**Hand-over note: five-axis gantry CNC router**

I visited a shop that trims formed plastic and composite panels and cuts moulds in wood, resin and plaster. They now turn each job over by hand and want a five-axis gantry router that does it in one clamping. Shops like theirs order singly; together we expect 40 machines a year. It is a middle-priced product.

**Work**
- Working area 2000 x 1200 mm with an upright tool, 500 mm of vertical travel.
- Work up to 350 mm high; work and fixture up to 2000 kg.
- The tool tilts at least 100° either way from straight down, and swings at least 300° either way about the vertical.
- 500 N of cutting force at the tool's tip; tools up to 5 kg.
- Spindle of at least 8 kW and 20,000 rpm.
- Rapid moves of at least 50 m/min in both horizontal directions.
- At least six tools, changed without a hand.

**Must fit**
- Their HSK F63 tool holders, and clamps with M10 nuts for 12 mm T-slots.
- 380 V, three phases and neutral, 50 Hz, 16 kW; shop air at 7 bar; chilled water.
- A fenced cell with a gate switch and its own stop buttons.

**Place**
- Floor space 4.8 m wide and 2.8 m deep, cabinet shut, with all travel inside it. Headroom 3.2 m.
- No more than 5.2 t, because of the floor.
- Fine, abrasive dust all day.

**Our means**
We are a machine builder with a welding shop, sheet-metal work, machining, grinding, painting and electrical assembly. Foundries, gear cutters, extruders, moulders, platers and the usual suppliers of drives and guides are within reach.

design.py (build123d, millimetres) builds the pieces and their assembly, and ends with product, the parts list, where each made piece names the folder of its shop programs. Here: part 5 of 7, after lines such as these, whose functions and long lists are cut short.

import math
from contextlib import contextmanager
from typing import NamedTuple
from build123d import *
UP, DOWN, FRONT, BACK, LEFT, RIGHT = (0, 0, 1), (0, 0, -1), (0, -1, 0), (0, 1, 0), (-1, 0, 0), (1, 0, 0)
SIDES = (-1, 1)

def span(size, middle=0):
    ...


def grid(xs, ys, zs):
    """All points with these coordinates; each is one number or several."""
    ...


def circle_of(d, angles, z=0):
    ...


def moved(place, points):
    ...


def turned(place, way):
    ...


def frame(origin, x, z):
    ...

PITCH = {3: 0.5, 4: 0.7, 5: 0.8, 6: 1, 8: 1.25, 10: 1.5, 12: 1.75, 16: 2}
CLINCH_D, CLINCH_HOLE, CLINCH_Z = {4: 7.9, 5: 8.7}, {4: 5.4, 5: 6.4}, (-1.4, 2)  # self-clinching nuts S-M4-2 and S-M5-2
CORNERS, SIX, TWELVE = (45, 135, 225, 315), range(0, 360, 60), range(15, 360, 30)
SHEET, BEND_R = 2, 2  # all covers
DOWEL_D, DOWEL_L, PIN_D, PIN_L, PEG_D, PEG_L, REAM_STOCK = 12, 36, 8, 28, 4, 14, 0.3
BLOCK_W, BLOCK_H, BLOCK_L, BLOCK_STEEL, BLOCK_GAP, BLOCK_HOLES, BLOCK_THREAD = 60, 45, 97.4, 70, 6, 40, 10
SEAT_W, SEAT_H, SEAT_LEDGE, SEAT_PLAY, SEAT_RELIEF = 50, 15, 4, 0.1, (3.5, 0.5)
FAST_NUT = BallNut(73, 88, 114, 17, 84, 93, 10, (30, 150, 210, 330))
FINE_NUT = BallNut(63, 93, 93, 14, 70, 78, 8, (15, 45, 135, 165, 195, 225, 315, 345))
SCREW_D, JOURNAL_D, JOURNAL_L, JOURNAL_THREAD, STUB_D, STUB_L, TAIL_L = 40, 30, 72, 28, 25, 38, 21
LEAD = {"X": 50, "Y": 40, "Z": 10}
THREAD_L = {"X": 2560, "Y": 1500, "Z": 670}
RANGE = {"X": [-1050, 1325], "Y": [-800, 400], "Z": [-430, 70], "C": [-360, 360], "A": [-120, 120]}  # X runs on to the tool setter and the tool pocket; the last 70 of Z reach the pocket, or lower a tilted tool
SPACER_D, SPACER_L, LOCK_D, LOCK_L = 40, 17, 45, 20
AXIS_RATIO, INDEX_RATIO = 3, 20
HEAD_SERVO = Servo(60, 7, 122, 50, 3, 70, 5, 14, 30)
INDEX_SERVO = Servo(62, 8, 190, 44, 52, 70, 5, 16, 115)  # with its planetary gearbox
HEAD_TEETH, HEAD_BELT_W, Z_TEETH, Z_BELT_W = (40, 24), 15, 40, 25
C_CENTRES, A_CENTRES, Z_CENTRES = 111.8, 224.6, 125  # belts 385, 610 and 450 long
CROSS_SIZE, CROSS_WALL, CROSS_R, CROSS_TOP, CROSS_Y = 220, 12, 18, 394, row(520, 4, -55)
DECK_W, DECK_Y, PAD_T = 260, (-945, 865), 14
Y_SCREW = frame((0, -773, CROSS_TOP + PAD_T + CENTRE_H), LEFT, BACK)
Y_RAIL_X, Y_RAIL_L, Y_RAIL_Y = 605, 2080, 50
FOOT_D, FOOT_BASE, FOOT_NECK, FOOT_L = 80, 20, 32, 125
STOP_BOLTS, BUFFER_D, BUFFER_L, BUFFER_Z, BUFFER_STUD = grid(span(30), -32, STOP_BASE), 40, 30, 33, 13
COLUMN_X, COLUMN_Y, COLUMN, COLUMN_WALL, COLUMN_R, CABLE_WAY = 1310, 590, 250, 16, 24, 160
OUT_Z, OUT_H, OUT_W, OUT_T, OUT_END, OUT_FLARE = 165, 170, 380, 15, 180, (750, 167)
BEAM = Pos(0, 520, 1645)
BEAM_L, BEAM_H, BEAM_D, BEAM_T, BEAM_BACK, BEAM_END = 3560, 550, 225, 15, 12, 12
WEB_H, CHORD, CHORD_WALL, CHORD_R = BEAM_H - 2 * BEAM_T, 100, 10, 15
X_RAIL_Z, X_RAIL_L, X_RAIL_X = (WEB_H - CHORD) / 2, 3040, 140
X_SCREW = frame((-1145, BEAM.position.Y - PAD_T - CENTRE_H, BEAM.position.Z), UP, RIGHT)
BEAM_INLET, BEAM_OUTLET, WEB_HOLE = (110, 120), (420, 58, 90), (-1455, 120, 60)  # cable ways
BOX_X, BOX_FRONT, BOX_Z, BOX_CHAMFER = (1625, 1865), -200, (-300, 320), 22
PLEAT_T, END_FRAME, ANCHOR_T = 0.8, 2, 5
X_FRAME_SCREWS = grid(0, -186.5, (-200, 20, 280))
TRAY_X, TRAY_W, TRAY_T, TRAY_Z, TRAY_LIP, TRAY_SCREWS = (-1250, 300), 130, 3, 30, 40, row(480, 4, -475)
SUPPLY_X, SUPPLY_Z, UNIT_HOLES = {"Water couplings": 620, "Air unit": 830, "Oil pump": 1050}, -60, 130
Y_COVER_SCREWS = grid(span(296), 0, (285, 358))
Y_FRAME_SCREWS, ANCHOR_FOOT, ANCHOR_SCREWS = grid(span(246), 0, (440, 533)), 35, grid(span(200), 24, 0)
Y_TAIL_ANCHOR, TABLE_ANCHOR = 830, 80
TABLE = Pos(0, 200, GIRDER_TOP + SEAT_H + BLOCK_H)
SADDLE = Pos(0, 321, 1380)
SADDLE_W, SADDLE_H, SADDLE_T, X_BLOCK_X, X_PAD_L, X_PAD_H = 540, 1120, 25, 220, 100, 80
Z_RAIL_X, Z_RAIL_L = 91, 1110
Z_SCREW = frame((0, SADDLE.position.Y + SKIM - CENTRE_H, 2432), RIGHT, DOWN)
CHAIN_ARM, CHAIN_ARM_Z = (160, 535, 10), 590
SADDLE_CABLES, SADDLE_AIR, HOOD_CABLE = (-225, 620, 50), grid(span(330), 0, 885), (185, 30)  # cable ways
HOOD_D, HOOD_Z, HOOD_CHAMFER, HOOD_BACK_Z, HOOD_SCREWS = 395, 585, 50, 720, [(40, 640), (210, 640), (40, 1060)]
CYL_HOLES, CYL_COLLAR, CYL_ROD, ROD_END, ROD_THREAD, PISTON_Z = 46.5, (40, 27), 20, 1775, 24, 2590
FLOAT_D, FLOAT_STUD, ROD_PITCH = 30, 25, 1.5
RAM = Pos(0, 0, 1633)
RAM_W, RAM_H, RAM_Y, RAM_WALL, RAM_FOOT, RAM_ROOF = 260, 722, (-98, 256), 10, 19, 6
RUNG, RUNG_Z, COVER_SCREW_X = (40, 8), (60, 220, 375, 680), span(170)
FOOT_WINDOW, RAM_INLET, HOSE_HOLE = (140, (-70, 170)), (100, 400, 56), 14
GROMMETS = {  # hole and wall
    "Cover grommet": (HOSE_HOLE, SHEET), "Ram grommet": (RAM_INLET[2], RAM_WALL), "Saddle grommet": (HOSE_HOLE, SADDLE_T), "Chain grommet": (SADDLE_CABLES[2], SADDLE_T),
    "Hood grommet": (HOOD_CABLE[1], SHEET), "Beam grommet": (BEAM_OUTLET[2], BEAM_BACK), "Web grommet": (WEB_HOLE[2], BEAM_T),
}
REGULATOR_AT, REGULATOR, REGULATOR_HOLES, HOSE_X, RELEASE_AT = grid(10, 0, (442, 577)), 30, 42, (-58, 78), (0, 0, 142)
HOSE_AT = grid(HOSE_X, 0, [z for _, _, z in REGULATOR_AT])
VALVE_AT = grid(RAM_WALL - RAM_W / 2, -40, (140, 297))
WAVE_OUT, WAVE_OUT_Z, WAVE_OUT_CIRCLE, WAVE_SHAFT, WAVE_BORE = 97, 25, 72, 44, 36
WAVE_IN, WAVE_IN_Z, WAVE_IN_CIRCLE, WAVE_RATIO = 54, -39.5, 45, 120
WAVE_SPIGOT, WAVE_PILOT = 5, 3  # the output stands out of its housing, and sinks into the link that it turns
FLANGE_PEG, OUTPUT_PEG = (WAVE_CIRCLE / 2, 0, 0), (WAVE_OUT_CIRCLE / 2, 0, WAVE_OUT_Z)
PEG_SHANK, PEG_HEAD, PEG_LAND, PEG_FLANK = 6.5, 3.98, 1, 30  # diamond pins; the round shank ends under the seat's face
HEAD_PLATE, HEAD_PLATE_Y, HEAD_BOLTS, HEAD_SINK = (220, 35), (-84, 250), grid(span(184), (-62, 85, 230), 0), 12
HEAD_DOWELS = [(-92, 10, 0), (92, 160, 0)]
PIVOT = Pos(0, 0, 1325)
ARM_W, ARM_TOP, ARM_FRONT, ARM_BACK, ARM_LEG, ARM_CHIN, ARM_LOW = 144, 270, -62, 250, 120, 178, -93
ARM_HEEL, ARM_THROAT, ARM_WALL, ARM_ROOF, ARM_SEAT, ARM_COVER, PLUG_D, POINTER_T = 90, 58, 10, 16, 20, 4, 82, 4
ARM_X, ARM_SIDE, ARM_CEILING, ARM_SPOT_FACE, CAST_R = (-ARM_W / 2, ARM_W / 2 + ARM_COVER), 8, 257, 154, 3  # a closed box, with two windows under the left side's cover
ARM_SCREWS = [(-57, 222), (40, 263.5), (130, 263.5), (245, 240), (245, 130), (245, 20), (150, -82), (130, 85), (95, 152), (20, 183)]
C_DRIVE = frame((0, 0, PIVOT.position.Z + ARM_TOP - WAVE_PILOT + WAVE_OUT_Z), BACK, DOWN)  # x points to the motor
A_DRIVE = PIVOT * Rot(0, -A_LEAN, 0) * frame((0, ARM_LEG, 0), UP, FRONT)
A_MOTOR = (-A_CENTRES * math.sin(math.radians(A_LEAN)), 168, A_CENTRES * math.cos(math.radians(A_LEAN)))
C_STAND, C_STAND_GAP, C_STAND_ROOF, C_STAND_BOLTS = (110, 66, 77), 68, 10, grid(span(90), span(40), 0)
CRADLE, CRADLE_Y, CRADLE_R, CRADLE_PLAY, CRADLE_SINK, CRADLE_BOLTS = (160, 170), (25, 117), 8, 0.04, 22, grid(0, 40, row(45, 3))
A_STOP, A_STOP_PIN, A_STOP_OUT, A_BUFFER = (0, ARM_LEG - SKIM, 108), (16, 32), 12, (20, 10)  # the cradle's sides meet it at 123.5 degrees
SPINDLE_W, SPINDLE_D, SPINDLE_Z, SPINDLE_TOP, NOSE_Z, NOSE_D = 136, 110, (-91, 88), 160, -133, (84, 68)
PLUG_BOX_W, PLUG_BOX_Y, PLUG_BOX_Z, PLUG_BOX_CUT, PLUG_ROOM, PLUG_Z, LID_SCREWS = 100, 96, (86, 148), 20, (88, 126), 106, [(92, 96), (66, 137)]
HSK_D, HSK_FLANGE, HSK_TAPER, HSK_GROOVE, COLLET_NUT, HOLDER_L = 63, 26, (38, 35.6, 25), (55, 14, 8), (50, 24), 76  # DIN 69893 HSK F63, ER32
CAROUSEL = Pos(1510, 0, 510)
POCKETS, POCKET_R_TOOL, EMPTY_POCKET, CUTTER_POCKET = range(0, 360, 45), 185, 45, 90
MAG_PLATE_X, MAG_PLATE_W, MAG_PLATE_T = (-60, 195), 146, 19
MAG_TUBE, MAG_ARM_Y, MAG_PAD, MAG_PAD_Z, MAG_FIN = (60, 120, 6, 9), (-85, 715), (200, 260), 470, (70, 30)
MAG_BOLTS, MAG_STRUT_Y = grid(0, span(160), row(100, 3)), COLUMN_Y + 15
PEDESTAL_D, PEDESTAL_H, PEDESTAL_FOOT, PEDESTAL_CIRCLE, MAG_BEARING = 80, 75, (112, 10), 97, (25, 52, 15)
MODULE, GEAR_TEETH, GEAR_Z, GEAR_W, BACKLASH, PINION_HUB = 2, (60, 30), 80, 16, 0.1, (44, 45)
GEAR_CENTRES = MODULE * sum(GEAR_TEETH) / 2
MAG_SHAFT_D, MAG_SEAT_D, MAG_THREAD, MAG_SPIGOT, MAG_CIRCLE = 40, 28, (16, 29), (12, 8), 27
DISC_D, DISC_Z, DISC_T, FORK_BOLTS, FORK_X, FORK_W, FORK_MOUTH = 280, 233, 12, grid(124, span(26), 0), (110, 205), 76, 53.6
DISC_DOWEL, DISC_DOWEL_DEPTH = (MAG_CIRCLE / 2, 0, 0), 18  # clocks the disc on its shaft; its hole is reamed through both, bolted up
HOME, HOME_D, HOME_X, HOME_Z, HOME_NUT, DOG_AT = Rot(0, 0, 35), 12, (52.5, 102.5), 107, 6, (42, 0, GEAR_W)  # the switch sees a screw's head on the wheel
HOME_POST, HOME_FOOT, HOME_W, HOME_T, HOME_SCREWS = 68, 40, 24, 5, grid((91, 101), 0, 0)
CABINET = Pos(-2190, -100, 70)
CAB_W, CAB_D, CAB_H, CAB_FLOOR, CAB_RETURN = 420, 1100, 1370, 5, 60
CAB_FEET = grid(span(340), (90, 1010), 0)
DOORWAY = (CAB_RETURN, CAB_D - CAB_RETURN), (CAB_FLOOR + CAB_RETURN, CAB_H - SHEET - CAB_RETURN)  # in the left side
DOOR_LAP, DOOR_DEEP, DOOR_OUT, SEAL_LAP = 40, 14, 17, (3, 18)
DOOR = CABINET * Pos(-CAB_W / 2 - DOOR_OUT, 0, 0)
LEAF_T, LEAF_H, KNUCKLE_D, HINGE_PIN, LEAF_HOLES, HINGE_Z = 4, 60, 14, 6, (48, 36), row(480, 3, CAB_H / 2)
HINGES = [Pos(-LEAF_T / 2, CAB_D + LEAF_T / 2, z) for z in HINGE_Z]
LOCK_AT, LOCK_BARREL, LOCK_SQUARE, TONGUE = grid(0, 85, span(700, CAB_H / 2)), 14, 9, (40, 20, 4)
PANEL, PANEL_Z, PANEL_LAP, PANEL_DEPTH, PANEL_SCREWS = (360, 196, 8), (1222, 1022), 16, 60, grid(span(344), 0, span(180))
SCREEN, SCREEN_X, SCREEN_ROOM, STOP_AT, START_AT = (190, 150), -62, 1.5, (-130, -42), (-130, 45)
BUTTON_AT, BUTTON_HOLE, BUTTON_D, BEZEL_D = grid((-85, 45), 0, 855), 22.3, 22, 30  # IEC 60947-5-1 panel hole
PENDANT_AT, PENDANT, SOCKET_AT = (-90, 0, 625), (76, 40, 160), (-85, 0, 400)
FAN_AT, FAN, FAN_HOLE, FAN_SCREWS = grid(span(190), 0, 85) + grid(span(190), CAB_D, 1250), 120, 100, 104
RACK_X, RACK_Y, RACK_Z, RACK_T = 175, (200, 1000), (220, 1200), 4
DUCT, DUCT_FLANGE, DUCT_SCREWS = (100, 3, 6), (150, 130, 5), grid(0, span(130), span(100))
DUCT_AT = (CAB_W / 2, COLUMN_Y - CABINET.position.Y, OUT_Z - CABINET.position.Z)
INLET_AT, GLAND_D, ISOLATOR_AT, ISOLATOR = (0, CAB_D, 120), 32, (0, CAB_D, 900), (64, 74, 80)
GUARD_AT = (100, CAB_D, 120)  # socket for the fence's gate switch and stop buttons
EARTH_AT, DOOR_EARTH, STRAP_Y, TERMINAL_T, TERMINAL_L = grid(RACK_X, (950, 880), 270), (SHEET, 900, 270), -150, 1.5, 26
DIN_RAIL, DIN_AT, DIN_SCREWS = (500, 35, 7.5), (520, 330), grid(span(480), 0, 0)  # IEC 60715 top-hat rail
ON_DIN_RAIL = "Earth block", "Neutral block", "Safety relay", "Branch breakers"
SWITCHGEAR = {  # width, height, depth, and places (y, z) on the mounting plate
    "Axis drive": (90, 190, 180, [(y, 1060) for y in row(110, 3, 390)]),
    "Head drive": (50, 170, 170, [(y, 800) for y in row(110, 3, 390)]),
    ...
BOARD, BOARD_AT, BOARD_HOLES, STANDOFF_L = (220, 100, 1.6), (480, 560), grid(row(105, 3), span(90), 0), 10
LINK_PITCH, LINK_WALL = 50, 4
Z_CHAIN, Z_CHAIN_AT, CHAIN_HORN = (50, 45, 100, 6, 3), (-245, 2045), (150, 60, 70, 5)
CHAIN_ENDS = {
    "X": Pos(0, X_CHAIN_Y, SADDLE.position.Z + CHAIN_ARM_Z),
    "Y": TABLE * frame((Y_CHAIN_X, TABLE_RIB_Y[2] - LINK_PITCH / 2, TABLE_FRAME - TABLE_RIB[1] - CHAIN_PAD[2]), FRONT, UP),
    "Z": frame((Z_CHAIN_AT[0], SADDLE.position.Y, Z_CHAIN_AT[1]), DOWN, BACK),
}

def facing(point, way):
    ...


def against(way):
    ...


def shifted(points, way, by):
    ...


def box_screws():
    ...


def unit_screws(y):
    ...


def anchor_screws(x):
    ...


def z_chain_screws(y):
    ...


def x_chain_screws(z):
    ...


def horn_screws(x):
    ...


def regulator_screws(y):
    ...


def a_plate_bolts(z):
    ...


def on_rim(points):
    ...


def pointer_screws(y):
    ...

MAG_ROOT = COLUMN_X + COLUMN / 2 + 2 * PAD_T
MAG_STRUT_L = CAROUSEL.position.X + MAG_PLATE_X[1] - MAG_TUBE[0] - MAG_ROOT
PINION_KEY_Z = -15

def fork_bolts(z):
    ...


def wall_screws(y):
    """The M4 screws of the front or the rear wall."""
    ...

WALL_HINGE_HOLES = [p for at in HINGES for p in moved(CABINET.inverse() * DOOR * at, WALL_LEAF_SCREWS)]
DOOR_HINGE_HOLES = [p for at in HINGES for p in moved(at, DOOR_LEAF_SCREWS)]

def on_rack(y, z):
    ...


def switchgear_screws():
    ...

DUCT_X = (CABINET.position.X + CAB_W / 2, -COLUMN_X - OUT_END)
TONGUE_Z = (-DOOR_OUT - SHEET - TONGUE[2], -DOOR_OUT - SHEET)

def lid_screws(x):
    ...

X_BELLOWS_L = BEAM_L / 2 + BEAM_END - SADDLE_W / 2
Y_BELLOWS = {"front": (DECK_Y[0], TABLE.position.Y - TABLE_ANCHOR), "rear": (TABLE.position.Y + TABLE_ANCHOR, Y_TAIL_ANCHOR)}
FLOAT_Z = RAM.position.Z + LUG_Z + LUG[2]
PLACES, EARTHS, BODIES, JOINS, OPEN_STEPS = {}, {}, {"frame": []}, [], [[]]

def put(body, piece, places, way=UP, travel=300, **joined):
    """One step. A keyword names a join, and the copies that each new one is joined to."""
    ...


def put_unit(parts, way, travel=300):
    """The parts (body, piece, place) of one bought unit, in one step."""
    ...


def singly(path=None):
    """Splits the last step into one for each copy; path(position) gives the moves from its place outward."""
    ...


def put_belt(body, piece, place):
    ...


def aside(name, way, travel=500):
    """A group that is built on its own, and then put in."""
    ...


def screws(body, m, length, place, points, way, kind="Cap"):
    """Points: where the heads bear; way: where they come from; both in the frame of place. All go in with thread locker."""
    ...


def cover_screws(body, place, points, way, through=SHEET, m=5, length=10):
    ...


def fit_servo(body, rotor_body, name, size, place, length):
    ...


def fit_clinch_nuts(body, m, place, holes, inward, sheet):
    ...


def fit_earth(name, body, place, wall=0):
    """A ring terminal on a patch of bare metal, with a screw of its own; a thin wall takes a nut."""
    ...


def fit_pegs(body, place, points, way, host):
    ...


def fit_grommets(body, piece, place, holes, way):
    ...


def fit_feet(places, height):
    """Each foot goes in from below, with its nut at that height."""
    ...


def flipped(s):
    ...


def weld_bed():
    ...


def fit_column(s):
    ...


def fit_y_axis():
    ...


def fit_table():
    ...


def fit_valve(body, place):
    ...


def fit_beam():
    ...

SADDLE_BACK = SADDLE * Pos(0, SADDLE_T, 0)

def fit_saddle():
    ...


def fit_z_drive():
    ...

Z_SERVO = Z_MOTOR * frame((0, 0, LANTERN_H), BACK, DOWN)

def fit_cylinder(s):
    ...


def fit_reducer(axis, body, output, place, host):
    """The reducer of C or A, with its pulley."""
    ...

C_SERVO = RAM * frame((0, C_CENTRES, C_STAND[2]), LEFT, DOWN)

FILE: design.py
A_SERVO = PIVOT * frame(A_MOTOR, RIGHT, BACK)


def fit_head():
    with aside("C drive", DOWN):
        plate = put("ram", "Head plate", RAM)
        put("ram", "Housing dowel", [RAM * Pos(p) * Pos(0, 0, -PIN_L / 2) for p in HEAD_DOWELS], UP, 30, press=plate)
        wheel, stand = fit_reducer("C", "ram", "arm", C_DRIVE, plate), RAM * Pos(0, C_CENTRES, 0)
        with aside("C motor", UP):
            put("ram", "C motor stand", stand)
            motor = fit_servo("ram", "C rotor", "Head", HEAD_SERVO, C_SERVO, 16)
            put("C rotor", "Head motor pulley", wheel * Pos(C_CENTRES, 0, 0), DOWN, 100, clamp=motor[1:])
        put_belt("ram", "C belt", wheel)
        screws("ram", 6, 90, stand, shifted(C_STAND_BOLTS, UP, C_STAND[2]), UP)
    screws("ram", 10, 40, RAM, shifted(HEAD_BOLTS, DOWN, HEAD_PLATE[1] - HEAD_SINK), DOWN)
    with aside("arm", DOWN, 200):
        arm = put("arm", "Head arm", PIVOT)
        fit_pegs("arm", C_DRIVE, [OUTPUT_PEG], DOWN, arm)
        stop = PIVOT * facing(A_STOP, FRONT)
        pin = put("arm", "A stop pin", stop * Pos(0, 0, A_STOP_OUT - A_STOP_PIN[1]), FRONT, 30, press=arm)
        put("arm", "A buffer", stop * Pos(0, 0, A_STOP_OUT - A_BUFFER[1]), FRONT, 30, press=pin)
        wheel = fit_reducer("A", "arm", "spindle", A_DRIVE, arm)
        with aside("A motor", LEFT, 200):
            put("arm", "A motor plate", PIVOT * Pos(A_MOTOR))
            put("arm", "A motor shim", PIVOT * Pos(*A_MOTOR[:2], ARM_TOP - ARM_ROOF), UP, 20)
            motor = fit_servo("arm", "A rotor", "Head", HEAD_SERVO, A_SERVO, 16)
            put("A rotor", "Head motor pulley", wheel * Pos(A_CENTRES, 0, 0), BACK, 50, clamp=motor[1:])
        put_belt("arm", "A belt", wheel)
        screws("arm", 5, 25, PIVOT, a_plate_bolts(ARM_TOP - 5), UP)
        put("arm", "Cable liner", C_DRIVE, UP, 50, glue=arm)
        put("arm", "Zero pointer", PIVOT * Pos(0, ARM_FRONT, ARM_TOP), FRONT, 30)
        cover_screws("arm", PIVOT, pointer_screws(ARM_FRONT), FRONT, POINTER_T, 4, 8)
    screws("arm", 5, 20, C_DRIVE, circle_of(WAVE_OUT_CIRCLE, TWELVE, WAVE_OUT_Z + ARM_ROOF - WAVE_PILOT), UP)
    singly(lambda _: [(0, 0, -ARM_CHIN)])
    put("arm", "Hole plug", PIVOT * Pos(0, 0, ARM_CHIN), DOWN, 40, snap=arm)
    with aside("cradle", FRONT):
        cradle = put("spindle", "Spindle cradle", PIVOT)
        fit_pegs("spindle", A_DRIVE, [OUTPUT_PEG], DOWN, cradle)
        put("spindle", "Cable liner", A_DRIVE, BACK, 60, glue=cradle)
    screws("spindle", 5, 25, A_DRIVE, circle_of(WAVE_OUT_CIRCLE, TWELVE, ARM_LEG - SPINDLE_D / 2 - CRADLE_SINK), UP)
    still = [("spindle", f"Spindle {part}", PIVOT) for part in ("housing", "cap", "plug box", "piston", "nose", "stator", "front bearings", "rear bearings")]
    put_unit(still + [("tool", "Spindle shaft", PIVOT), ("tool", "Spindle drawbar", PIVOT)], FRONT)
    for s in SIDES:
        out = (s, 0, 0)
        screws("spindle", 8, 25, PIVOT, shifted(CRADLE_BOLTS, out, CRADLE[0] / 2), out)
        put("spindle", "Spindle lid", PIVOT * Pos(s * (PLUG_BOX_W + SHEET) / 2, 0, 0), out)
        cover_screws("spindle", PIVOT, lid_screws(s * PLUG_BOX_W / 2), out, SHEET, 4, 8)
    put("arm", "Arm cover", PIVOT * Pos(ARM_X[0] - ARM_COVER / 2, 0, 0), LEFT)
    cover_screws("arm", PIVOT, on_rim(ARM_SCREWS), LEFT, ARM_COVER, 4, 12)
    with aside("tool", DOWN, 100):
        holder = put("tool", "Tool holder", PIVOT * Pos(0, 0, NOSE_Z), clamp=["Spindle drawbar-1"])
        put("tool", "Cutter", PIVOT * Pos(0, 0, NOSE_Z - HOLDER_L), DOWN, 60, clamp=holder)


INDEX_PLACE = CAROUSEL * frame((GEAR_CENTRES, 0, -MAG_PLATE_T), BACK, UP)


def fit_carousel():
    wide, high, wall, _ = MAG_TUBE
    level, arm_x = CAROUSEL.position.Z - MAG_PLATE_T - high / 2, MAG_ROOT + MAG_STRUT_L + wide / 2
    root = Pos(MAG_ROOT, COLUMN_Y, MAG_PAD_Z)
    with aside("carousel bracket", RIGHT):
        flange = put("frame", "Carousel flange", root * Pos(-PAD_T, 0, 0))
        strut = put("frame", "Carousel strut", Pos(MAG_ROOT, MAG_STRUT_Y, level), RIGHT, weld=flange)
        arm = put("frame", "Carousel arm", Pos(arm_x, 0, level), RIGHT, weld=strut)
        put("frame", "Carousel fin", Pos(MAG_ROOT, MAG_STRUT_Y, level + high / 2), RIGHT, weld=flange + strut)
        for s, y in zip(SIDES, MAG_ARM_Y):
            put("frame", "Carousel arm cap", Pos(arm_x, y - s * wall / 2, level), (0, s, 0), weld=arm)
        put("frame", "Carousel plate", CAROUSEL, weld=arm)
    screws("frame", 10, 25, root, MAG_BOLTS, RIGHT)
    singly()
    gear = CAROUSEL * Pos(0, 0, GEAR_Z)
    with aside("carousel spindle", UP, 200):
        shaft = put("carousel", "Carousel shaft", CAROUSEL)
        put("carousel", "Wheel key", gear, RIGHT, 30)
        put("carousel", "Carousel wheel", gear, DOWN, 150)
        put("carousel", "Gear washer", CAROUSEL * Pos(0, 0, PEDESTAL_H), DOWN, 150)
        with aside("pedestal", DOWN, 150):
            put("frame", "Pedestal", CAROUSEL)
            put("carousel", "Carousel sleeve", CAROUSEL * Pos(0, 0, MAG_BEARING[2]), UP, 80)
            for z, way in ((0, DOWN), (PEDESTAL_H - MAG_BEARING[2], UP)):
                put_unit([("carousel", "Carousel bearing inner", CAROUSEL * Pos(0, 0, z)), ("frame", "Carousel bearing outer", CAROUSEL * Pos(0, 0, z))], way, 40)
        put("carousel", "End washer", CAROUSEL * Pos(0, 0, -5), DOWN, 40)
        put("carousel", "Nyloc nut", CAROUSEL * facing((0, 0, -5), DOWN), DOWN, 40)
    screws("frame", 6, 25, CAROUSEL, circle_of(PEDESTAL_CIRCLE, CORNERS, PEDESTAL_FOOT[1]), UP)  # the play in these holes sets the backlash
    singly(lambda at: [(0, 0, 45), (at.X - CAROUSEL.position.X, at.Y, 0), (0, 0, 300)])
    fit_servo("frame", "pinion", "Carousel", INDEX_SERVO, INDEX_PLACE, 20)
    pinion = INDEX_PLACE * Pos(0, 0, MAG_PLATE_T + GEAR_Z)
    put("pinion", "Pinion key", pinion, BACK, 30)
    put("pinion", "Carousel pinion", pinion, UP, 100)
    put("pinion", "Set screw", pinion * facing((0, INDEX_SERVO.shaft / 2 + 12, PINION_KEY_Z), BACK), turned(pinion, BACK), 15)
    screws("carousel", 12, 16, gear * HOME, [DOG_AT], UP)
    switch = CAROUSEL * HOME * frame((0, 0, HOME_Z), BACK, RIGHT)
    with aside("home switch", UP, 130):
        put("frame", "Home bracket", CAROUSEL * HOME)
        put("frame", "Home switch", switch, turned(switch, UP), 40)
        for at, way in ((HOME_POST - HOME_NUT, DOWN), (HOME_POST + HOME_T, UP)):
            put("frame", "Switch nut", switch * Pos(0, 0, at), turned(switch, way), 40)
    screws("frame", 5, 16, CAROUSEL * HOME, shifted(HOME_SCREWS, UP, HOME_T), UP)
    with aside("carousel disc", UP, 100):
        put("carousel", "Carousel disc", CAROUSEL * Pos(0, 0, DISC_Z))
        forks = put("carousel", "Tool fork", [CAROUSEL * Rot(0, 0, a) * Pos(0, 0, DISC_Z + DISC_T) for a in POCKETS], UP, 40)
        screws("carousel", 6, 20, CAROUSEL, fork_bolts(DISC_Z + DISC_T + HSK_GROOVE[2]), UP)
    screws("carousel", 6, 25, CAROUSEL, circle_of(MAG_CIRCLE, CORNERS, DISC_Z + DISC_T), UP)
    put("carousel", "Housing dowel", CAROUSEL * Pos(DISC_DOWEL) * Pos(0, 0, DISC_Z + DISC_T - PIN_L), UP, 30, press=shaft)
    for a, fork in zip(POCKETS, forks):
        if a != EMPTY_POCKET:
            pocket = CAROUSEL * Rot(0, 0, a) * Pos(POCKET_R_TOOL, 0, DISC_Z + DISC_T + sum(HSK_GROOVE[1:]))
            holder = put("carousel", "Tool holder", pocket, turned(pocket, RIGHT), 70, snap=[fork])
            if a == CUTTER_POCKET:
                put("carousel", "Cutter", pocket * Pos(0, 0, -HOLDER_L), DOWN, 60, clamp=holder)


def fit_button(body, place, cap):
    put_unit([(body, "Push button", place), (body, cap, place * Pos(0, 0, 10))], turned(place, UP), 60)
    put(body, "Panel nut", place * Pos(0, 0, -SHEET), turned(place, DOWN), 100)


def on_front(place, at):
    return place * frame(at, RIGHT, FRONT)


RAM_FACE = RAM * Pos(0, RAM_Y[0] - SHEET, 0)


def fit_services():
    tray = BEAM * Pos(0, BEAM_D, TRAY_Z)
    fit_grommets("frame", "Beam grommet", BEAM, [(BEAM_OUTLET[0], BEAM_D, BEAM_OUTLET[1])], BACK)
    put("frame", "Chain tray", tray, BACK)
    cover_screws("frame", tray, grid(TRAY_SCREWS, 0, 1.5 * TRAY_LIP), BACK, TRAY_T)
    put("saddle", "X energy chain", CHAIN_ENDS["X"], LEFT, 1500)
    screws("saddle", 5, 10, SADDLE_BACK, x_chain_screws(CHAIN_ARM_Z - LINK_WALL), DOWN)
    for piece, x in SUPPLY_X.items():
        put("frame", piece, BEAM * frame((x, BEAM_D, SUPPLY_Z), LEFT, BACK), BACK)
    screws("frame", 5, 10, BEAM, unit_screws(BEAM_D + 3), BACK)
    left = RAM * Pos(-RAM_W / 2, 0, 0)
    put("saddle", "Z energy chain", CHAIN_ENDS["Z"], LEFT)
    screws("saddle", 5, 10, SADDLE, z_chain_screws(-LINK_WALL), FRONT)
    put("ram", "Chain horn", left, FRONT)
    cover_screws("ram", left, horn_screws(0), LEFT, CHAIN_HORN[3])
    for at in VALVE_AT:
        fit_valve("ram", RAM * frame(at, DOWN, RIGHT))
    fit_grommets("ram", "Ram grommet", left, [(0, *RAM_INLET[:2])], LEFT)
    with aside("ram cover", FRONT):
        fit_clinch_nuts("ram", 4, RAM_FACE, regulator_screws(0), BACK, put("ram", "Ram cover", RAM_FACE))
        fit_grommets("ram", "Cover grommet", RAM_FACE, HOSE_AT, FRONT)
        for at in REGULATOR_AT:
            place = on_front(RAM_FACE, at)
            put_unit([("ram", "Regulator", place), ("ram", "Regulator gauge", place * Pos(0, 0, REGULATOR + 8))], FRONT, 50)
        cover_screws("ram", RAM_FACE, regulator_screws(0), FRONT, 2, 4, 8)
        fit_button("ram", on_front(RAM_FACE, RELEASE_AT), "Green cap")
    cover_screws("ram", RAM_FACE, grid(COVER_SCREW_X, SHEET, RUNG_Z), FRONT)


def fit_hood():
    with aside("hood", BACK, 700):
        wrap = put("saddle", "Hood", SADDLE_BACK)
        for s in SIDES:
            put("saddle", "Hood side", SADDLE_BACK * Pos(s * (SADDLE_W - SHEET) / 2, 0, 0), (s, 0, 0), weld=wrap)
        fit_grommets("saddle", "Hood grommet", SADDLE_BACK, [(0, HOOD_CABLE[0], SADDLE_H + SHEET)], UP)
    for s in SIDES:
        cover_screws("saddle", SADDLE_BACK, [(s * (SADDLE_W / 2 - SHEET), y, z) for y, z in HOOD_SCREWS], (s, 0, 0))


def fit_covers():
    for s in SIDES:
        out, end = (s, 0, 0), BEAM * Pos(s * (BEAM_L / 2 + BEAM_END), 0, 0)
        put("frame", "X bellows anchor", end * Pos(s * ANCHOR_T / 2, 0, 0), out)
        cover_screws("frame", end, anchor_screws(0), out, ANCHOR_T)
        put("frame", "X bellows", BEAM * Pos(s * (SADDLE_W + X_BELLOWS_L) / 2, 0, 0), UP, 700)
        cover_screws("saddle", BEAM * Pos(s * SADDLE_W / 2, 0, 0), X_FRAME_SCREWS, out, END_FRAME)
        cover_screws("frame", end, X_FRAME_SCREWS, against(out), END_FRAME)
        box = BEAM * Pos(s * BOX_X[0], 0, sum(BOX_Z) / 2) * flipped(s)
        with aside(f"end box {s:+}", out, 300):
            wrap = put("frame", "End box", box)
            for k in SIDES:
                put("frame", "End box lid", Pos(0, 0, k * (BOX_Z[1] - BOX_Z[0] - SHEET) / 2) * box, (0, 0, k), weld=wrap)
    cover_screws("frame", BEAM, box_screws(), BACK)
    tail, nose = Pos(0, Y_TAIL_ANCHOR, CROSS_TOP + PAD_T), Pos(0, DECK_Y[0], 0)
    put("frame", "Y tail anchor", tail)
    cover_screws("frame", tail, ANCHOR_SCREWS, UP, ANCHOR_T)
    with aside("Y cover", UP):
        wrap = put("frame", "Y cover", nose)
        cheeks = put("frame", "Y cover left", nose, LEFT, weld=wrap) + put("frame", "Y cover right", nose, RIGHT, weld=wrap)
        put("frame", "Y front anchor", nose, BACK, weld=wrap + cheeks)
    cover_screws("frame", nose, Y_COVER_SCREWS, FRONT)


def fit_y_bellows():
    for name, ends in Y_BELLOWS.items():
        put("table", f"Y {name} bellows", Pos(0, sum(ends) / 2, 0))


def fasten_y_bellows():
    for ends, bodies in zip(Y_BELLOWS.values(), (("frame", "table"), ("table", "frame"))):
        for y, body, way in zip(ends, bodies, (BACK, FRONT)):
            cover_screws(body, Pos(0, y, 0), Y_FRAME_SCREWS, way, END_FRAME)
            singly(lambda at: [(0, 30 * way[1], 0), (math.copysign(50, at.X), 0, 0), (0, math.copysign(1200, y - TABLE.position.Y), 0)])


LOCKS = {f"lock {k}": DOOR * frame(at, FRONT, LEFT) for k, at in enumerate(LOCK_AT, 1)}


def fit_door():
    with aside("cabinet door", LEFT):
        tray = put("door", "Cabinet door", DOOR)
        fit_clinch_nuts("door", 5, DOOR, DOOR_HINGE_HOLES, RIGHT, tray)
        put("door", "Door seal", DOOR, RIGHT, 40, glue=tray)
        fit_earth("door", "door", DOOR * frame(DOOR_EARTH, UP, RIGHT), SHEET)
        for lock, place in LOCKS.items():
            put_unit([("door", "Door lock", place), (lock, "Lock barrel", place)], LEFT, 40)
            put("door", "Panel nut", place * Pos(0, 0, -SHEET), RIGHT, 40)
            put(lock, "Lock tongue", place, RIGHT, 20)
            screws(lock, 6, 12, place, [(0, 0, TONGUE_Z[0])], DOWN)
    OPEN_STEPS[-1][-1] = {"put": ["@cabinet door"], "path": [(0, TONGUE[1], 0), (-500, 0, 0)]}
    for at in HINGES:
        put_unit([("frame", "Hinge wall leaf", DOOR * at), ("door", "Hinge door leaf", DOOR * at)], BACK, 80)
    cover_screws("frame", CABINET, WALL_HINGE_HOLES, BACK, LEAF_T)
    cover_screws("door", DOOR, DOOR_HINGE_HOLES, LEFT, LEAF_T)


def fit_cabinet():
    """The duct ties the cabinet to the machine, and steadies it while its door is open."""
    ends = [Pos(x, COLUMN_Y, OUT_Z) * Rot(0, 0, turn) for x, turn in zip(DUCT_X, (0, 180))]
    with aside("cable duct", LEFT):
        tube = put("frame", "Cable duct", Pos(sum(DUCT_X) / 2, COLUMN_Y, OUT_Z))
        for end in ends:
            put("frame", "Duct flange", end, turned(end, LEFT), weld=tube)
    with aside("cabinet", LEFT):
        floor = put("frame", "Cabinet floor", CABINET)
        with aside("cabinet shell", UP):
            shell = put("frame", "Cabinet shell", CABINET, weld=floor)
            for m, holes, inward in ((5, WALL_HINGE_HOLES, FRONT), (5, moved(Pos(DUCT_AT), DUCT_SCREWS), LEFT), (4, wall_screws(0), BACK), (4, wall_screws(CAB_D), FRONT)):
                fit_clinch_nuts("frame", m, CABINET, holes, inward, shell)
        put("frame", "Mounting plate", CABINET, UP, CAB_H, weld=shell)
        roof = put("frame", "Cabinet roof", CABINET * Pos(0, 0, CAB_H), weld=shell)
        for z, plate in ((CAB_FLOOR, floor), (DOORWAY[1][1], roof)):
            put("frame", "Door sill", CABINET * Pos(-CAB_W / 2, 0, z), LEFT, weld=shell + plate)
        fit_feet([Pos(0, 0, -CABINET.position.Z) * CABINET * Pos(at) for at in CAB_FEET], CABINET.position.Z)
        put("frame", "Nut M16", [CABINET * Pos(at) * Pos(0, 0, CAB_FLOOR) for at in CAB_FEET], UP, 80)
        for name, (*_, places) in SWITCHGEAR.items():
            if name not in ON_DIN_RAIL:
                put("frame", name, [CABINET * on_rack(*at) for at in places], LEFT, 450)
        cover_screws("frame", CABINET, switchgear_screws(), LEFT, 3, 4, 8)
        board, row_place = CABINET * on_rack(*BOARD_AT), CABINET * on_rack(*DIN_AT)
        with aside("DIN rail", LEFT, 450):
            top_hat = put("frame", "DIN rail", row_place)
            for name in ON_DIN_RAIL:
                put("frame", name, CABINET * on_rack(*SWITCHGEAR[name][3][0]), BACK, DIN_RAIL[0], clamp=top_hat)
        cover_screws("frame", row_place, DIN_SCREWS, UP, 1, 4, 8)
        put("frame", "Standoff", [board * Pos(p) for p in BOARD_HOLES], LEFT, 450)
        put("frame", "Relay board", board * Pos(0, 0, STANDOFF_L), LEFT, 450)
        screws("frame", 3, 6, board, shifted(BOARD_HOLES, UP, STANDOFF_L + BOARD[2]), UP)
        for name, at in zip(("plate to door", "plate"), EARTH_AT):
            fit_earth(name, "frame", CABINET * frame(at, UP, LEFT), RACK_T)
        main_switch = CABINET * frame(ISOLATOR_AT, LEFT, BACK)
        put("frame", "Main switch handle", main_switch, BACK, 40)
        put("frame", "Main switch", main_switch, FRONT, 90)
        control, panel = (on_front(CABINET, (0, 0, z)) for z in PANEL_Z)
        put_unit([("frame", name, control) for name in ("Control", "Screen gasket", "Control screen", "Control keys")], FRONT, 100)
        buttons = [("frame", name, panel * Pos(*at, PANEL[2] + 10)) for name, at in (("Stop button", STOP_AT), ("Start cap", START_AT))]
        put_unit([("frame", "Operator panel", panel), ("frame", "Operator keys", panel), *buttons], FRONT, 100)
        screws("frame", 4, 12, CABINET, [(x, -PANEL[2], z + dz) for z in PANEL_Z for x, _, dz in PANEL_SCREWS], FRONT)
        for at, cap in zip(BUTTON_AT, ("Red cap", "Green cap")):
            fit_button("frame", on_front(CABINET, at), cap)
        for at in FAN_AT:
            fan = CABINET * frame(at, RIGHT, BACK if at[1] else FRONT)
            put("frame", "Filter fan", fan, turned(fan, UP), 60)
            screws("frame", 4, 12, fan, grid(span(FAN_SCREWS), span(FAN_SCREWS), 8), UP)
        for piece, nut, place in (("Pendant gland", "Panel nut", on_front(CABINET, SOCKET_AT)), ("Mains gland", "Gland nut", CABINET * facing(INLET_AT, BACK)),
                                  ("Guard socket", "Panel nut", CABINET * facing(GUARD_AT, BACK))):
            put("frame", piece, place, turned(place, UP), 40)
            put("frame", nut, place * Pos(0, 0, -SHEET), turned(place, DOWN), 100)
        pendant = on_front(CABINET, PENDANT_AT)
        put("frame", "Pendant", pendant, FRONT, 40)
        cover_screws("frame", pendant, grid(0, span(PENDANT[2] + 20), 0), UP, 2, 4, 8)
        fit_door()
    for end in ends:
        screws("frame", 5, 10, end, shifted(DUCT_SCREWS, RIGHT, DUCT_FLANGE[2]), RIGHT)
    for name, x, way, wall in zip(("cabinet", "bed"), DUCT_X, (RIGHT, LEFT), (SHEET, 0)):
        fit_earth(name, "frame", frame((x, COLUMN_Y - STRAP_Y, OUT_Z), BACK, way), wall)


def lay_out():
    weld_bed()
    for s in SIDES:
        fit_column(s)
    fit_y_axis()
    fit_y_bellows()
    fit_table()
    fit_beam()
    fit_saddle()
    fit_z_drive()
    for s in SIDES:
        fit_cylinder(s)
    fit_head()
    fit_carousel()
    fit_hood()
    fit_services()
    fit_covers()
    fasten_y_bellows()
    fit_cabinet()


def copies(piece, shape):
    return [place * shape for place in PLACES[piece]]


# ======== The list of pieces
S235, C45, DC01 = "mild steel S235", "steel C45", "steel DC01"
AL6061, AL5052, AL6063, A356 = "aluminium 6061-T6", "aluminium 5052-H32", "aluminium 6063-T6", "aluminium A356"
WHITE, BLACK, ANODISED = "#ecedee paint", "#1d1f22 paint", "anodised aluminium"


def made(material, finish, names):
    return {name: {"folder": name.lower().replace(" ", "_").replace("-", "_"), "material": material, "finish": finish} for name in names.split(", ")}


def bought(what, material, finish, grams, threads=(), **more):
    return {"bought": what, "material": material, "finish": finish, "grams": grams, **({"threads": list(threads)} if threads else {}), **more}


def threaded(points, way, d, length, male=False, pitch=None):
    return [{"male": male, "d": d, "pitch": pitch or PITCH[d], "from": p, "to": q} for p, q in zip(points, shifted(points, way, length))]


def stud(z, d, pitch=None):
    return threaded([(0, 0, z[0])], UP, d, z[1] - z[0], True, pitch)


def tapped(z, d, pitch=None):
    return threaded([(0, 0, z[0])], UP, d, z[1] - z[0], False, pitch)

def list_pieces():
    guide = "profile rail and carriage 30, standard, cut to length, 38.7 kN"
    wave = "strain wave reducer, hollow unit 32 of the high-torque series, 120 to 1, 178 N m, 459 N m peak, bore 36"
    spindle = "electrospindle motor 380 V 10 kW 24000 rpm, HSK F63, water-cooled, with clamping drawbar, sensors and thermal switch"
    cylinder = "pneumatic actuator: round air cylinder 50 x 750, 990 N pull at 6 bar"
    brake = "spring-applied brake 24 V 25 W, 8 N m, 102 x 43, sealed against dust, with clamp hub 15"
    control, panel = "CNC control 24 V 30 W, six axes, with screen and keys", "operator console 24 V with keys and emergency stop switch, 2 NC"
    button, regulator, valve = "industrial push button 22 mm, momentary, 24 V", "relieving air regulator G1/8 with gauge", "in-line air valve 3/2 with solenoid 24 V 3 W and push-in fittings"
    main_switch = "lockable main switch 380 V 63 A, 4 poles, for a panel hole of 22"
    hinge, lock = "screw-on corner hinge 60 for cabinets, with a stop at 120 degrees", "quarter-turn cabinet lock M22 with friction ring and tongue"
    pieces = {
        **made(S235, WHITE, "Girder bottom, Girder top, Girder web, Girder rib, Girder end, Front member, Cross member, Screw deck, Y rail seat, Foot plate, Foot gusset, Buffer bracket"),
        **made(S235, WHITE, "Outrigger pad, Outrigger flange, Outrigger plate, Outrigger web, Outrigger cap, Foot bar"),
        **made(S235, WHITE, "Column pad, Column base, Column flange, Column post, Column stub, Column gusset"),
        **made(S235, WHITE, "Beam top, Beam bottom, Beam web, Beam back, Beam diaphragm, Beam chord, Beam rib, Beam end, X rail seat, X drive pad, X tail pad"),
        **made(S235, WHITE, "Table deck, Table edge, Table left end, Table right end, Table rib, Table shoe, Table nut pad, Table striker, Chain pad"),
        **made(S235, WHITE, "Saddle plate, Saddle block pad, Saddle nut pad, Saddle rib, Saddle spine, Saddle shelf, Chain arm, Cylinder plate, Cylinder shelf, Cylinder gusset"),
        **made(S235, WHITE, "Ram left, Ram right, Ram strip, Ram foot, Ram back, Ram rib, Ram yoke, Ram roof, Ram rung, Rod lug, Chain horn"),
        **made(S235, WHITE, "Carousel pad, Carousel flange, Carousel strut, Carousel fin, Carousel arm, Carousel arm cap, Carousel plate, Cabinet floor, Mounting plate, Cable duct, Duct flange"),
        **made(S235, "blackened steel", "Drive housing, Tail housing, Thrust housing, Far housing, Nut housing"),
        **made(S235, "zinc steel", "Setter shelf"),
        **made(DC01, WHITE, "Access plate, Chain tray, Y chain tray, Ram cover, Cabinet shell, Cabinet roof, Door sill, Cabinet door"),
        **made(DC01, BLACK, "End box, End box lid, Bellows guide, Hood, Hood side, Y cover, Y cover left, Y cover right"),
        **made(S235, BLACK, "X bellows anchor, Y front anchor, Y tail anchor, Y table anchor, Home bracket"),
        **made(C45, "blackened steel", "Bearing cap, Bearing spacer, Pedestal, Carousel shaft, Carousel sleeve, Gear washer, End washer, Carousel pinion"),
        **made(DC01, "zinc steel", "A motor shim"),
        **made(C45, "zinc steel", "Carousel wheel"),
        **made(AL6061, BLACK, "Z motor stand, Brake stand, Head plate"),
        **made(A356, BLACK, "Head arm"),
        **made(AL6061, ANODISED, "C motor stand, A motor plate, Spindle cradle, Cable liner, Carousel disc"),
        **made(AL5052, BLACK, "Arm cover"),
        **made(AL5052, ANODISED, "Zero pointer"),
        **made(AL6063, ANODISED, "T-slot plank"),
        **made("FR4", "green", "Relay board"),
        **{name: {"bought": {"Cap": "ISO4762 ", "Button": "ISO7380 ", "Nut": "ISO4032 "}[name.split()[0]] + name.split()[-1], "finish": "zinc steel" if "Button" in name else "blackened steel"}
           for name in PLACES if name.startswith(("Cap screw", "Button screw", "Nut M"))},
        "Switch nut": {"bought": "ISO4035 M12x1"},
        "Nyloc nut": {"bought": "ISO7040 M16"},
        "Set screw": {"bought": "ISO4026 M6x12"},
        "Column dowel": {"bought": f"ISO2338 {DOWEL_D}x{DOWEL_L}"},
        "Housing dowel": {"bought": f"ISO2338 {PIN_D}x{PIN_L}"},
        "Head dowel": bought(f"diamond locating pin {PEG_D} m6 x {PEG_L}, straight, head {PEG_HEAD} with lands of {PEG_LAND}", "hardened steel", "bright steel", 1),
        "A stop pin": {"bought": f"ISO2338 {A_STOP_PIN[0]}x{A_STOP_PIN[1]}"},
        "A buffer": bought("polyurethane buffer sleeve 20 x 16 x 10", "polyurethane", "black plastic", 2),
        "Hinge wall leaf": bought(hinge, "steel", BLACK, 140),
        "Hinge door leaf": bought(hinge, "steel", BLACK, 100),
        "Door lock": bought(lock, "zinc", "chrome", 35, stud((-DOOR_OUT, 0), BUTTON_D, 1.5)),
        "Lock barrel": bought(lock, "zinc", "chrome", 25, tapped((TONGUE_Z[0] + 0.5, TONGUE_Z[0] + 15), 6)),
        "Lock tongue": bought(lock, "steel", "zinc steel", 28),
        "Door seal": bought("self-adhesive hollow door seal 15 x 20, cut to length", "EPDM rubber", "black rubber", 450, flexible=True),
        "Wheel key": bought("parallel key DIN 6885 A 8 x 7 x 20", "steel", "bright steel", 8),
        "Pinion key": bought("parallel key DIN 6885 A 5 x 5 x 30", "steel", "bright steel", 6),
        "Circlip": bought("external circlip DIN 471 30 x 1.5", "spring steel", "blackened steel", 4, flexible=True),
        "Lock nut": bought("precision lock nut M30 x 1.5", "steel", "blackened steel", 130, tapped((0, LOCK_L), JOURNAL_D, 1.5)),
        **{f"Clinch nut M{m}": bought(f"self-clinching nut M{m} with knurled shank, for sheet from 1.4", "hardened steel", "zinc steel", 1, tapped(CLINCH_Z, m)) for m in CLINCH_D},
        "Levelling foot": bought("levelling foot M16 x 100, steel base 80, 2000 kg", "steel", "grey steel", 650, stud((FOOT_NECK, FOOT_L), 16)),
        "Buffer": bought("polyurethane buffer 40 x 30 with stud M8", "polyurethane on steel", "#a67c14 plastic", 70, stud((-BUFFER_STUD, 0), 8)),
        "Buffer ring": bought("polyurethane buffer ring 62 x 44 x 25", "polyurethane", "#a67c14 plastic", 45),
        **{name: bought(f"rubber grommet for a hole of {hole} in a wall of {wall}", "EPDM rubber", "black rubber", round(hole * (wall + 7) / 170), flexible=True) for name, (hole, wall) in GROMMETS.items()},
        "Hole plug": bought("snap-in hole plug 82", "LDPE", "black plastic", 12),
        **{f"{axis} rail": bought(guide, "bearing steel", "#55524f steel", round(4.47 * length)) for axis, length in zip("XYZ", (X_RAIL_L, Y_RAIL_L, Z_RAIL_L))},
        "Guide block": bought(guide, "bearing steel", "ground steel", 880, threaded(grid(span(BLOCK_HOLES), span(BLOCK_HOLES), BLOCK_H), DOWN, 8, BLOCK_THREAD)),
        "Coupling": bought("disc coupling 63 x 70 with clamp hubs, bores 24 and 25, 60 N m", "aluminium", ANODISED, 520),
        "Brake magnet": bought(brake, "copper and steel", "grey steel", 1500),
        "Brake hub": bought(brake, "steel", "bright steel", 300),
        "Reducer housing": bought(wave, "alloy steel", "grey steel", 3060),
        "Reducer output": bought(wave, "bearing steel", "bright steel", 900, threaded(circle_of(WAVE_OUT_CIRCLE, TWELVE, WAVE_OUT_Z), DOWN, 5, 9)),
        "Reducer input": bought(wave, "alloy steel", "bright steel", 400, threaded(circle_of(WAVE_IN_CIRCLE, SIX, WAVE_IN_Z), UP, 4, 5.5)),
        "Z screw pulley": bought("timing pulley HTD 5M, 40 teeth, 25 mm belt, keyless clamp bush 25", "steel", "bright steel", 560),
        "Z motor pulley": bought("timing pulley HTD 5M, 40 teeth, 25 mm belt, keyless clamp bush 24", "steel", "bright steel", 570),
        "Head motor pulley": bought("timing pulley HTD 5M, 24 teeth, 15 mm belt, keyless clamp bush 14", "aluminium", ANODISED, 85),
        "Reducer pulley": bought("timing pulley HTD 5M, 40 teeth, 15 mm belt, flange hub, bore 36", "aluminium", ANODISED, 160),
        **{f"{axis} belt": bought(f"timing belt HTD 5M, {size}, endless", "rubber", "black rubber", grams, flexible=True)
           for axis, size, grams in (("Z", "25 wide, 450 long", 39), ("C", "15 wide, 385 long", 20), ("A", "15 wide, 610 long", 32))},
        "Spindle housing": bought(spindle, "aluminium", ANODISED, 3600, [t for s in SIDES for t in threaded(shifted(CRADLE_BOLTS, RIGHT, s * SPINDLE_W / 2), (-s, 0, 0), 8, 16)]),
        "Spindle cap": bought(spindle, "aluminium", ANODISED, 2100),
        "Spindle plug box": bought(spindle, "aluminium", BLACK, 380, [t for s in SIDES for t in threaded(lid_screws(s * PLUG_BOX_W / 2), (-s, 0, 0), 4, 9)]),
        "Spindle lid": bought(spindle, "aluminium", BLACK, 12),
        "Spindle piston": bought(spindle, "steel", "bright steel", 680),
        "Spindle nose": bought(spindle, "steel", "blackened steel", 800),
        "Spindle stator": bought(spindle, "copper and steel", "copper", 4300),
        "Spindle front bearings": bought(spindle, "bearing steel", "bright steel", 260),
        "Spindle rear bearings": bought(spindle, "bearing steel", "bright steel", 230),
        "Spindle shaft": bought(spindle, "alloy steel", "bright steel", 2900),
        "Spindle drawbar": bought(spindle, "spring steel", "blackened steel", 480),
        "Tool holder": bought("tool holder HSK F63 with ER32 clamp collet", "steel", "chrome", 1050),
        "Cutter": bought("end mill 12 x 130, two flutes", "high-speed steel", "bright steel", 110),
        "Tool fork": bought("tool fork clip HSK F63", "acetal", "white plastic", 40),
        "Cylinder barrel": bought(cylinder, "stainless steel", "brushed stainless steel", 2100),
        "Cylinder head": bought(cylinder, "aluminium", BLACK, 320, threaded(grid(span(CYL_HOLES), span(CYL_HOLES), 0), UP, 8, 18)),
        "Cylinder cap": bought(cylinder, "aluminium", BLACK, 170),
        "Cylinder rod": bought(cylinder, "chromed steel C45", "chrome", 2250, stud((-ROD_THREAD, 0), 16, ROD_PITCH)),
        "Floating joint": bought("floating rod joint M16 x 1.5", "steel", "blackened steel", 260, stud((-FLOAT_STUD, 0), 16, ROD_PITCH) + tapped((ROD_END - FLOAT_Z - ROD_THREAD - 3, ROD_END - FLOAT_Z), 16, ROD_PITCH)),
        **{name: bought(f"pleated way cover with end frames, {size}", "fabric", "#1a1b1d fabric", grams)
           for name, size, grams in (("X bellows", "610 x 235, 2850 open", 4200), ("Y front bellows", "220 x 146, 1500 open", 1100), ("Y rear bellows", "220 x 146, 1400 open", 1050))},
        "X energy chain": bought("energy chain 110 x 45, radius 125, 35 links", "PA6-GF30", "black plastic", 2600),
        "Y energy chain": bought("energy chain 44 x 26, radius 63, 20 links", "PA6-GF30", "black plastic", 500),
        "Z energy chain": bought("energy chain 50 x 45, radius 100, 15 links", "PA6-GF30", "black plastic", 800),
        "Limit switch": bought("flat inductive sensor 24 V, 5 mm reach", "PBT", "#e0a010 plastic", 25),
        "Home switch": bought("inductive sensor M12 x 1, 50 long, 24 V, 4 mm reach", "brass", "nickel", 25, stud(HOME_X, HOME_D, 1)),
        "Tool setter": bought("tool length setter 24 V with air nozzle", "steel", "blackened steel", 900),
        "Oil manifold": bought("oil manifold with seven metering units", "aluminium", ANODISED, 170),
        "Oil pump": bought("automatic oil pump 24 V 25 W with 2 litre tank", "plastic", "#c9b26a plastic", 2700),
        "Air unit": bought("air service unit G3/8 with lockable shut-off and exhaust, filter, regulator and pressure switch", "aluminium", "grey paint", 900),
        "Water couplings": bought("coupling block with two quick couplings G1/4 for water, and flow sensor 24 V", "aluminium", ANODISED, 450),
        "Air tank": bought("air tank 4 litres, 10 bar, with check valve, safety valve and drain cock", "steel", "#27508f paint", 3400),
        "Balance regulator": bought("precision relieving air regulator G1/4 with gauge and locking knob, 900 l/min, set to 4 bar", "aluminium", "grey paint", 380),
        "Air valve": bought(valve, "aluminium", BLACK, 220),
        "Junction box": bought("junction box 24 V with terminals for one trunk and four branches", "PBT", "yellow plastic", 60),
        "Loop clip": bought("P-clip 38 x 13 for an M5 screw", "PA6", "black plastic", 4),
        "Power box": bought("terminal box 380 V with four terminals 6 mm2 and screen clamp", "PBT", "grey plastic", 180),
        "Valve fitting": bought(valve, "brass", "brass", 25),
        "Air rail": bought("air manifold 890 long, six self-closing sockets, slotted mounting holes", "aluminium", BLACK, 950),
        "Regulator": bought(regulator, "aluminium", BLACK, 110),
        "Regulator gauge": bought(regulator, "steel", "chrome", 60),
        "Control": bought(control, "ABS", "#2a2c2e plastic", 2800),
        "Control screen": bought(control, "glass", "#7c857d plastic", 150),
        "Screen gasket": bought(control, "EPDM rubber", "black rubber", 12, flexible=True),
        "Control keys": bought(control, "polyester", "#8b8580 plastic", 40),
        "Operator panel": bought(panel, "ABS", "#2a2c2e plastic", 1800),
        "Operator keys": bought(panel, "polyester", "#484b4e plastic", 60),
        "Stop button": bought(panel, "PA6", "red plastic", 15),
        "Start cap": bought(panel, "PA6", "#12a865 plastic", 2),
        "Push button": bought(button, "PA6", "black plastic", 35, stud((-40, 0), BUTTON_D, 1.5)),
        "Green cap": bought(button, "PA6", "#12a865 plastic", 2),
        "Red cap": bought(button, "PA6", "red plastic", 2),
        "Panel nut": bought("panel nut M22 x 1.5", "PA6", "grey plastic", 4, tapped((-6, 0), BUTTON_D, 1.5)),
        "Pendant gland": bought("cable gland M22 x 1.5 with bend guard, cable 8", "PA6", "black plastic", 15, stud((-18, 0), BUTTON_D, 1.5)),
        "Mains gland": bought("cable gland M32 x 1.5, cable 14 to 21", "PA6", "black plastic", 35, stud((-14, 0), GLAND_D, 1.5)),
        "Gland nut": bought("gland nut M32 x 1.5", "PA6", "black plastic", 6, tapped((-6, 0), GLAND_D, 1.5)),
        "Guard socket": bought("keyed panel socket M22, 8 poles, 24 V", "PA6", "black plastic", 25, stud((-25, 0), BUTTON_D, 1.5)),
        "Pendant": bought("handwheel pendant 5 V, 100 pulses, with stop button, enabling switch and holster", "ABS", "black plastic", 650),
        "Filter fan": bought("filter fan 120, 24 V 7 W", "PBT", "black plastic", 320),
        "Axis drive": bought("servo drive 380 V 2 kW, 8.4 A, 20 A peak, safe torque off, dynamic brake, brake output 2 A", "PC-ABS", "#34373b plastic", 2700),
        "Head drive": bought("servo drive 220 V 400 W, 2.8 A, 9.3 A peak, safe torque off", "PC-ABS", "#34373b plastic", 1000),
        "Spindle inverter": bought("inverter 380 V 11 kW, 25 A, 800 Hz, brake chopper, safe torque off", "PC-ABS", "#34373b plastic", 6000),
        "Power supply": bought("enclosed power supply 24 V 360 W, 15 A", "aluminium", ANODISED, 1100),
        "Safety relay": bought("safety relay 24 V, two channels, two instant contacts and three delayed by 2 s, with rail clip", "PA6", "yellow plastic", 250),
        "Braking resistor": bought("braking resistor 47 ohm, 10 kJ a stop, in an aluminium case", "aluminium", ANODISED, 900),
        "Earth block": bought("earth terminal block, 22 ways to 10 mm2, with rail clip", "PA6", "#a9b41e plastic", 350),
        "Neutral block": bought("neutral terminal block, 6 ways to 10 mm2, with rail clip", "PA6", "blue plastic", 90),
        "Branch breakers": bought("circuit breakers C32 and C16 of 3 poles, C10 and C4 of 1 pole, each with its rail clip", "PA6", "grey plastic", 950),
        "DIN rail": bought("top-hat rail 35 x 7.5, cut to length", "steel", "zinc steel", 90),
        "Main switch": bought(main_switch, "PA6", "black plastic", 260, tapped((-18, -SHEET), BUTTON_D, 1.5)),
        "Main switch handle": bought(main_switch, "PA6", "red plastic", 60, stud((-16, 0), BUTTON_D, 1.5)),
        "Contactor": bought("contactor 3 poles 50 A, coil 24 V", "PA6", "grey plastic", 850),
        "Line filter": bought("line filter 380 V 50 A, three phases and neutral", "steel", "zinc steel", 1600),
        "Main breaker": bought("moulded-case circuit breaker 3 poles 50 A", "PA6", "grey plastic", 700),
        "Standoff": bought("hexagon standoff M3 x 10, male and female", "brass", "brass", 2, stud((-6, 0), 3) + tapped((STANDOFF_L - 7, STANDOFF_L), 3)),
        "Earth terminal": bought("ring terminal M6 for 10 mm2", "copper", "tin", 5),
    }
    for axis, size, grams in (("X", FAST_NUT, 2314), ("Y", FAST_NUT, 2314), ("Z", FINE_NUT, 1500)):
        unit, length = f"ball screw and nut {SCREW_D} x {LEAD[axis]}, thread {THREAD_L[axis]} long", THREAD_L[axis]
        threads = stud((0, length), SCREW_D, LEAD[axis]) + stud((-JOURNAL_L, JOURNAL_THREAD - JOURNAL_L), JOURNAL_D, 1.5)
        if axis == "X":
            threads += stud((length + JOURNAL_L - JOURNAL_THREAD, length + JOURNAL_L), JOURNAL_D, 1.5)
        pieces[f"{axis} screw"] = bought(unit, "bearing steel", "bright steel", round(9 * length + 700), threads)
        pieces[f"{axis} nut"] = bought(unit, "bearing steel", "grey steel", grams, tapped((-size.thick, size.length - size.thick), SCREW_D, LEAD[axis]))
    for name, unit, grams in (("Thrust", "angular contact ball bearing pair 30TAC62-2RS, sealed and greased for life, 30 x 62 x 30", 440), ("Tail", "ball bearing 6206-2RS, 30 x 62 x 16", 200), ("Carousel", "ball bearing 6205-2RS, 25 x 52 x 15", 130)):
        pieces[f"{name} bearing inner"] = bought(unit, "bearing steel", "bright steel", 0.45 * grams)
        pieces[f"{name} bearing outer"] = bought(unit, "bearing steel", "bright steel", 0.55 * grams)
    for name, unit, grams in (("Axis", "AC servo motor 380 V 2 kW, 6.4 N m, to 5000 rpm, absolute encoder, with low-backlash planetary gearbox 3 to 1", 13000),
                              ("Z", "AC servo motor 380 V 1.3 kW, 8.3 N m, absolute encoder, 24 V brake", 9000),
                              ("Head", "AC servo motor 220 V 400 W, 1.27 N m, to 5000 rpm, absolute encoder, 24 V brake", 1700), ("Carousel", "AC servo motor 220 V 400 W with planetary gearbox 20 to 1, 23 N m", 2900)):
        pieces[f"{name} motor"] = bought(unit, "aluminium and steel", BLACK, 0.75 * grams)
        pieces[f"{name} rotor"] = bought(unit, "steel", "bright steel", 0.25 * grams)
    return pieces


def list_joints():
    def joint(name, kind, on, moves, at, axis, **more):
        return {"name": name, "type": kind, "on": on, "moves": moves, "at": list(at.position), "axis": list(axis), **more}

    return [
        joint("Y", "slide", "frame", "table", TABLE, BACK, range=RANGE["Y"]),
        joint("X", "slide", "frame", "saddle", BEAM * Pos(0, -CHORD - SEAT_H, 0), RIGHT, range=RANGE["X"]),
        joint("Z", "slide", "saddle", "ram", SADDLE * Pos(0, 0, SADDLE_H / 2), UP, range=RANGE["Z"]),
        joint("C", "hinge", "ram", "arm", C_DRIVE, UP, range=RANGE["C"]),
        joint("A", "hinge", "arm", "spindle", A_DRIVE, BACK, range=RANGE["A"]),
        joint("spindle", "hinge", "spindle", "tool", PIVOT, DOWN),
        joint("carousel", "hinge", "frame", "carousel", CAROUSEL, UP),
        joint("Y screw", "hinge", "frame", "Y screw", Y_SCREW, BACK),
        joint("X screw", "hinge", "frame", "X screw", X_SCREW, RIGHT),
        joint("Z screw", "hinge", "saddle", "Z screw", Z_SCREW, UP),
        joint("Z rotor", "hinge", "saddle", "Z rotor", Z_SERVO, UP),
        joint("C input", "hinge", "ram", "C input", C_DRIVE, UP),
        joint("C rotor", "hinge", "ram", "C rotor", C_SERVO, UP),
        joint("A input", "hinge", "arm", "A input", A_DRIVE, BACK),
        joint("A rotor", "hinge", "arm", "A rotor", A_SERVO, BACK),
        joint("pinion", "hinge", "frame", "pinion", INDEX_PLACE, UP),
        joint("door", "hinge", "frame", "door", DOOR * HINGES[1], DOWN, range=[0, 120], after=dict.fromkeys(LOCKS, 90)),
        *[joint(lock, "hinge", "door", lock, place, RIGHT, range=[0, 90], holds_by=[f"Door lock-{k}", f"Lock barrel-{k}"]) for k, (lock, place) in enumerate(LOCKS.items(), 1)],
    ]


def list_couples():
    couples = [{"follows": f"{axis} screw", "drive": axis, "ratio": -360 / lead, "between": [f"{axis} screw-1", f"{axis} nut-1"], "unit": True} for axis, lead in LEAD.items()]
    couples.append({"follows": "Z rotor", "drive": "Z screw", "between": ["Z motor pulley-1", "Z screw pulley-1"], "belt": "Z belt-1"})
    for k, axis in enumerate("CA", 1):
        couples.append({"follows": f"{axis} input", "drive": axis, "ratio": -WAVE_RATIO, "between": [f"Reducer input-{k}", f"Reducer output-{k}"], "unit": True})
        couples.append({"follows": f"{axis} rotor", "drive": f"{axis} input", "between": [f"Head motor pulley-{k}", f"Reducer pulley-{k}"], "belt": f"{axis} belt-1"})
    return couples + [{"follows": "pinion", "drive": "carousel", "ratio": -GEAR_TEETH[0] / GEAR_TEETH[1], "between": ["Carousel pinion-1", "Carousel wheel-1"]}]


def list_drives():
    """Ratings follow from the motors' torque (rated, peak), the gearing and its efficiency.
    In rapids the motors of X, Y, C and A run over their rated 3000 rpm, up to 4500, with less torque.
    The slides of X and Y have 2.5 times the inertia of their rotors, and the table with its full load 9.5 times."""
    def drive(joint, motor, copy, torque, gain, speed, brake=False):
        return {"joint": joint, "by": [f"{motor} motor-{copy}", f"{motor} rotor-{copy}"], "rated": int(torque[0] * gain), "peak": int(torque[1] * gain), "speed": speed, "brake": brake}

    fast, braked, small, limited = (6.4, 19.1), (8.3, 23.3), (1.27, 3.8), (1.27, 3.5)  # the head drives keep under the reducers' peak
    push, gearbox = {axis: 0.9 * 2000 * math.pi / lead for axis, lead in LEAD.items()}, 0.97 * AXIS_RATIO
    head, index = 0.65 * WAVE_RATIO * HEAD_TEETH[0] / HEAD_TEETH[1], 0.9 * INDEX_RATIO * GEAR_TEETH[0] / GEAR_TEETH[1]
    return [drive("Y", "Axis", 1, fast, gearbox * push["Y"], 1000), drive("X", "Axis", 2, fast, gearbox * push["X"], 1000), drive("Z", "Z", 1, braked, push["Z"], 333, True),
            drive("C", "Head", 1, limited, head, 135, True), drive("A", "Head", 2, limited, head, 135, True), drive("carousel", "Carousel", 1, small, index, 180),
            {"joint": "spindle", "by": ["Spindle housing-1", "Spindle shaft-1"], "rated": 8, "peak": 9.5, "speed": 144000}]


# ======== Cables and hoses
POWER, SIGNAL, BUS, EARTH = "#d9701a plastic", "black rubber", "green plastic", "#a9b41e plastic"
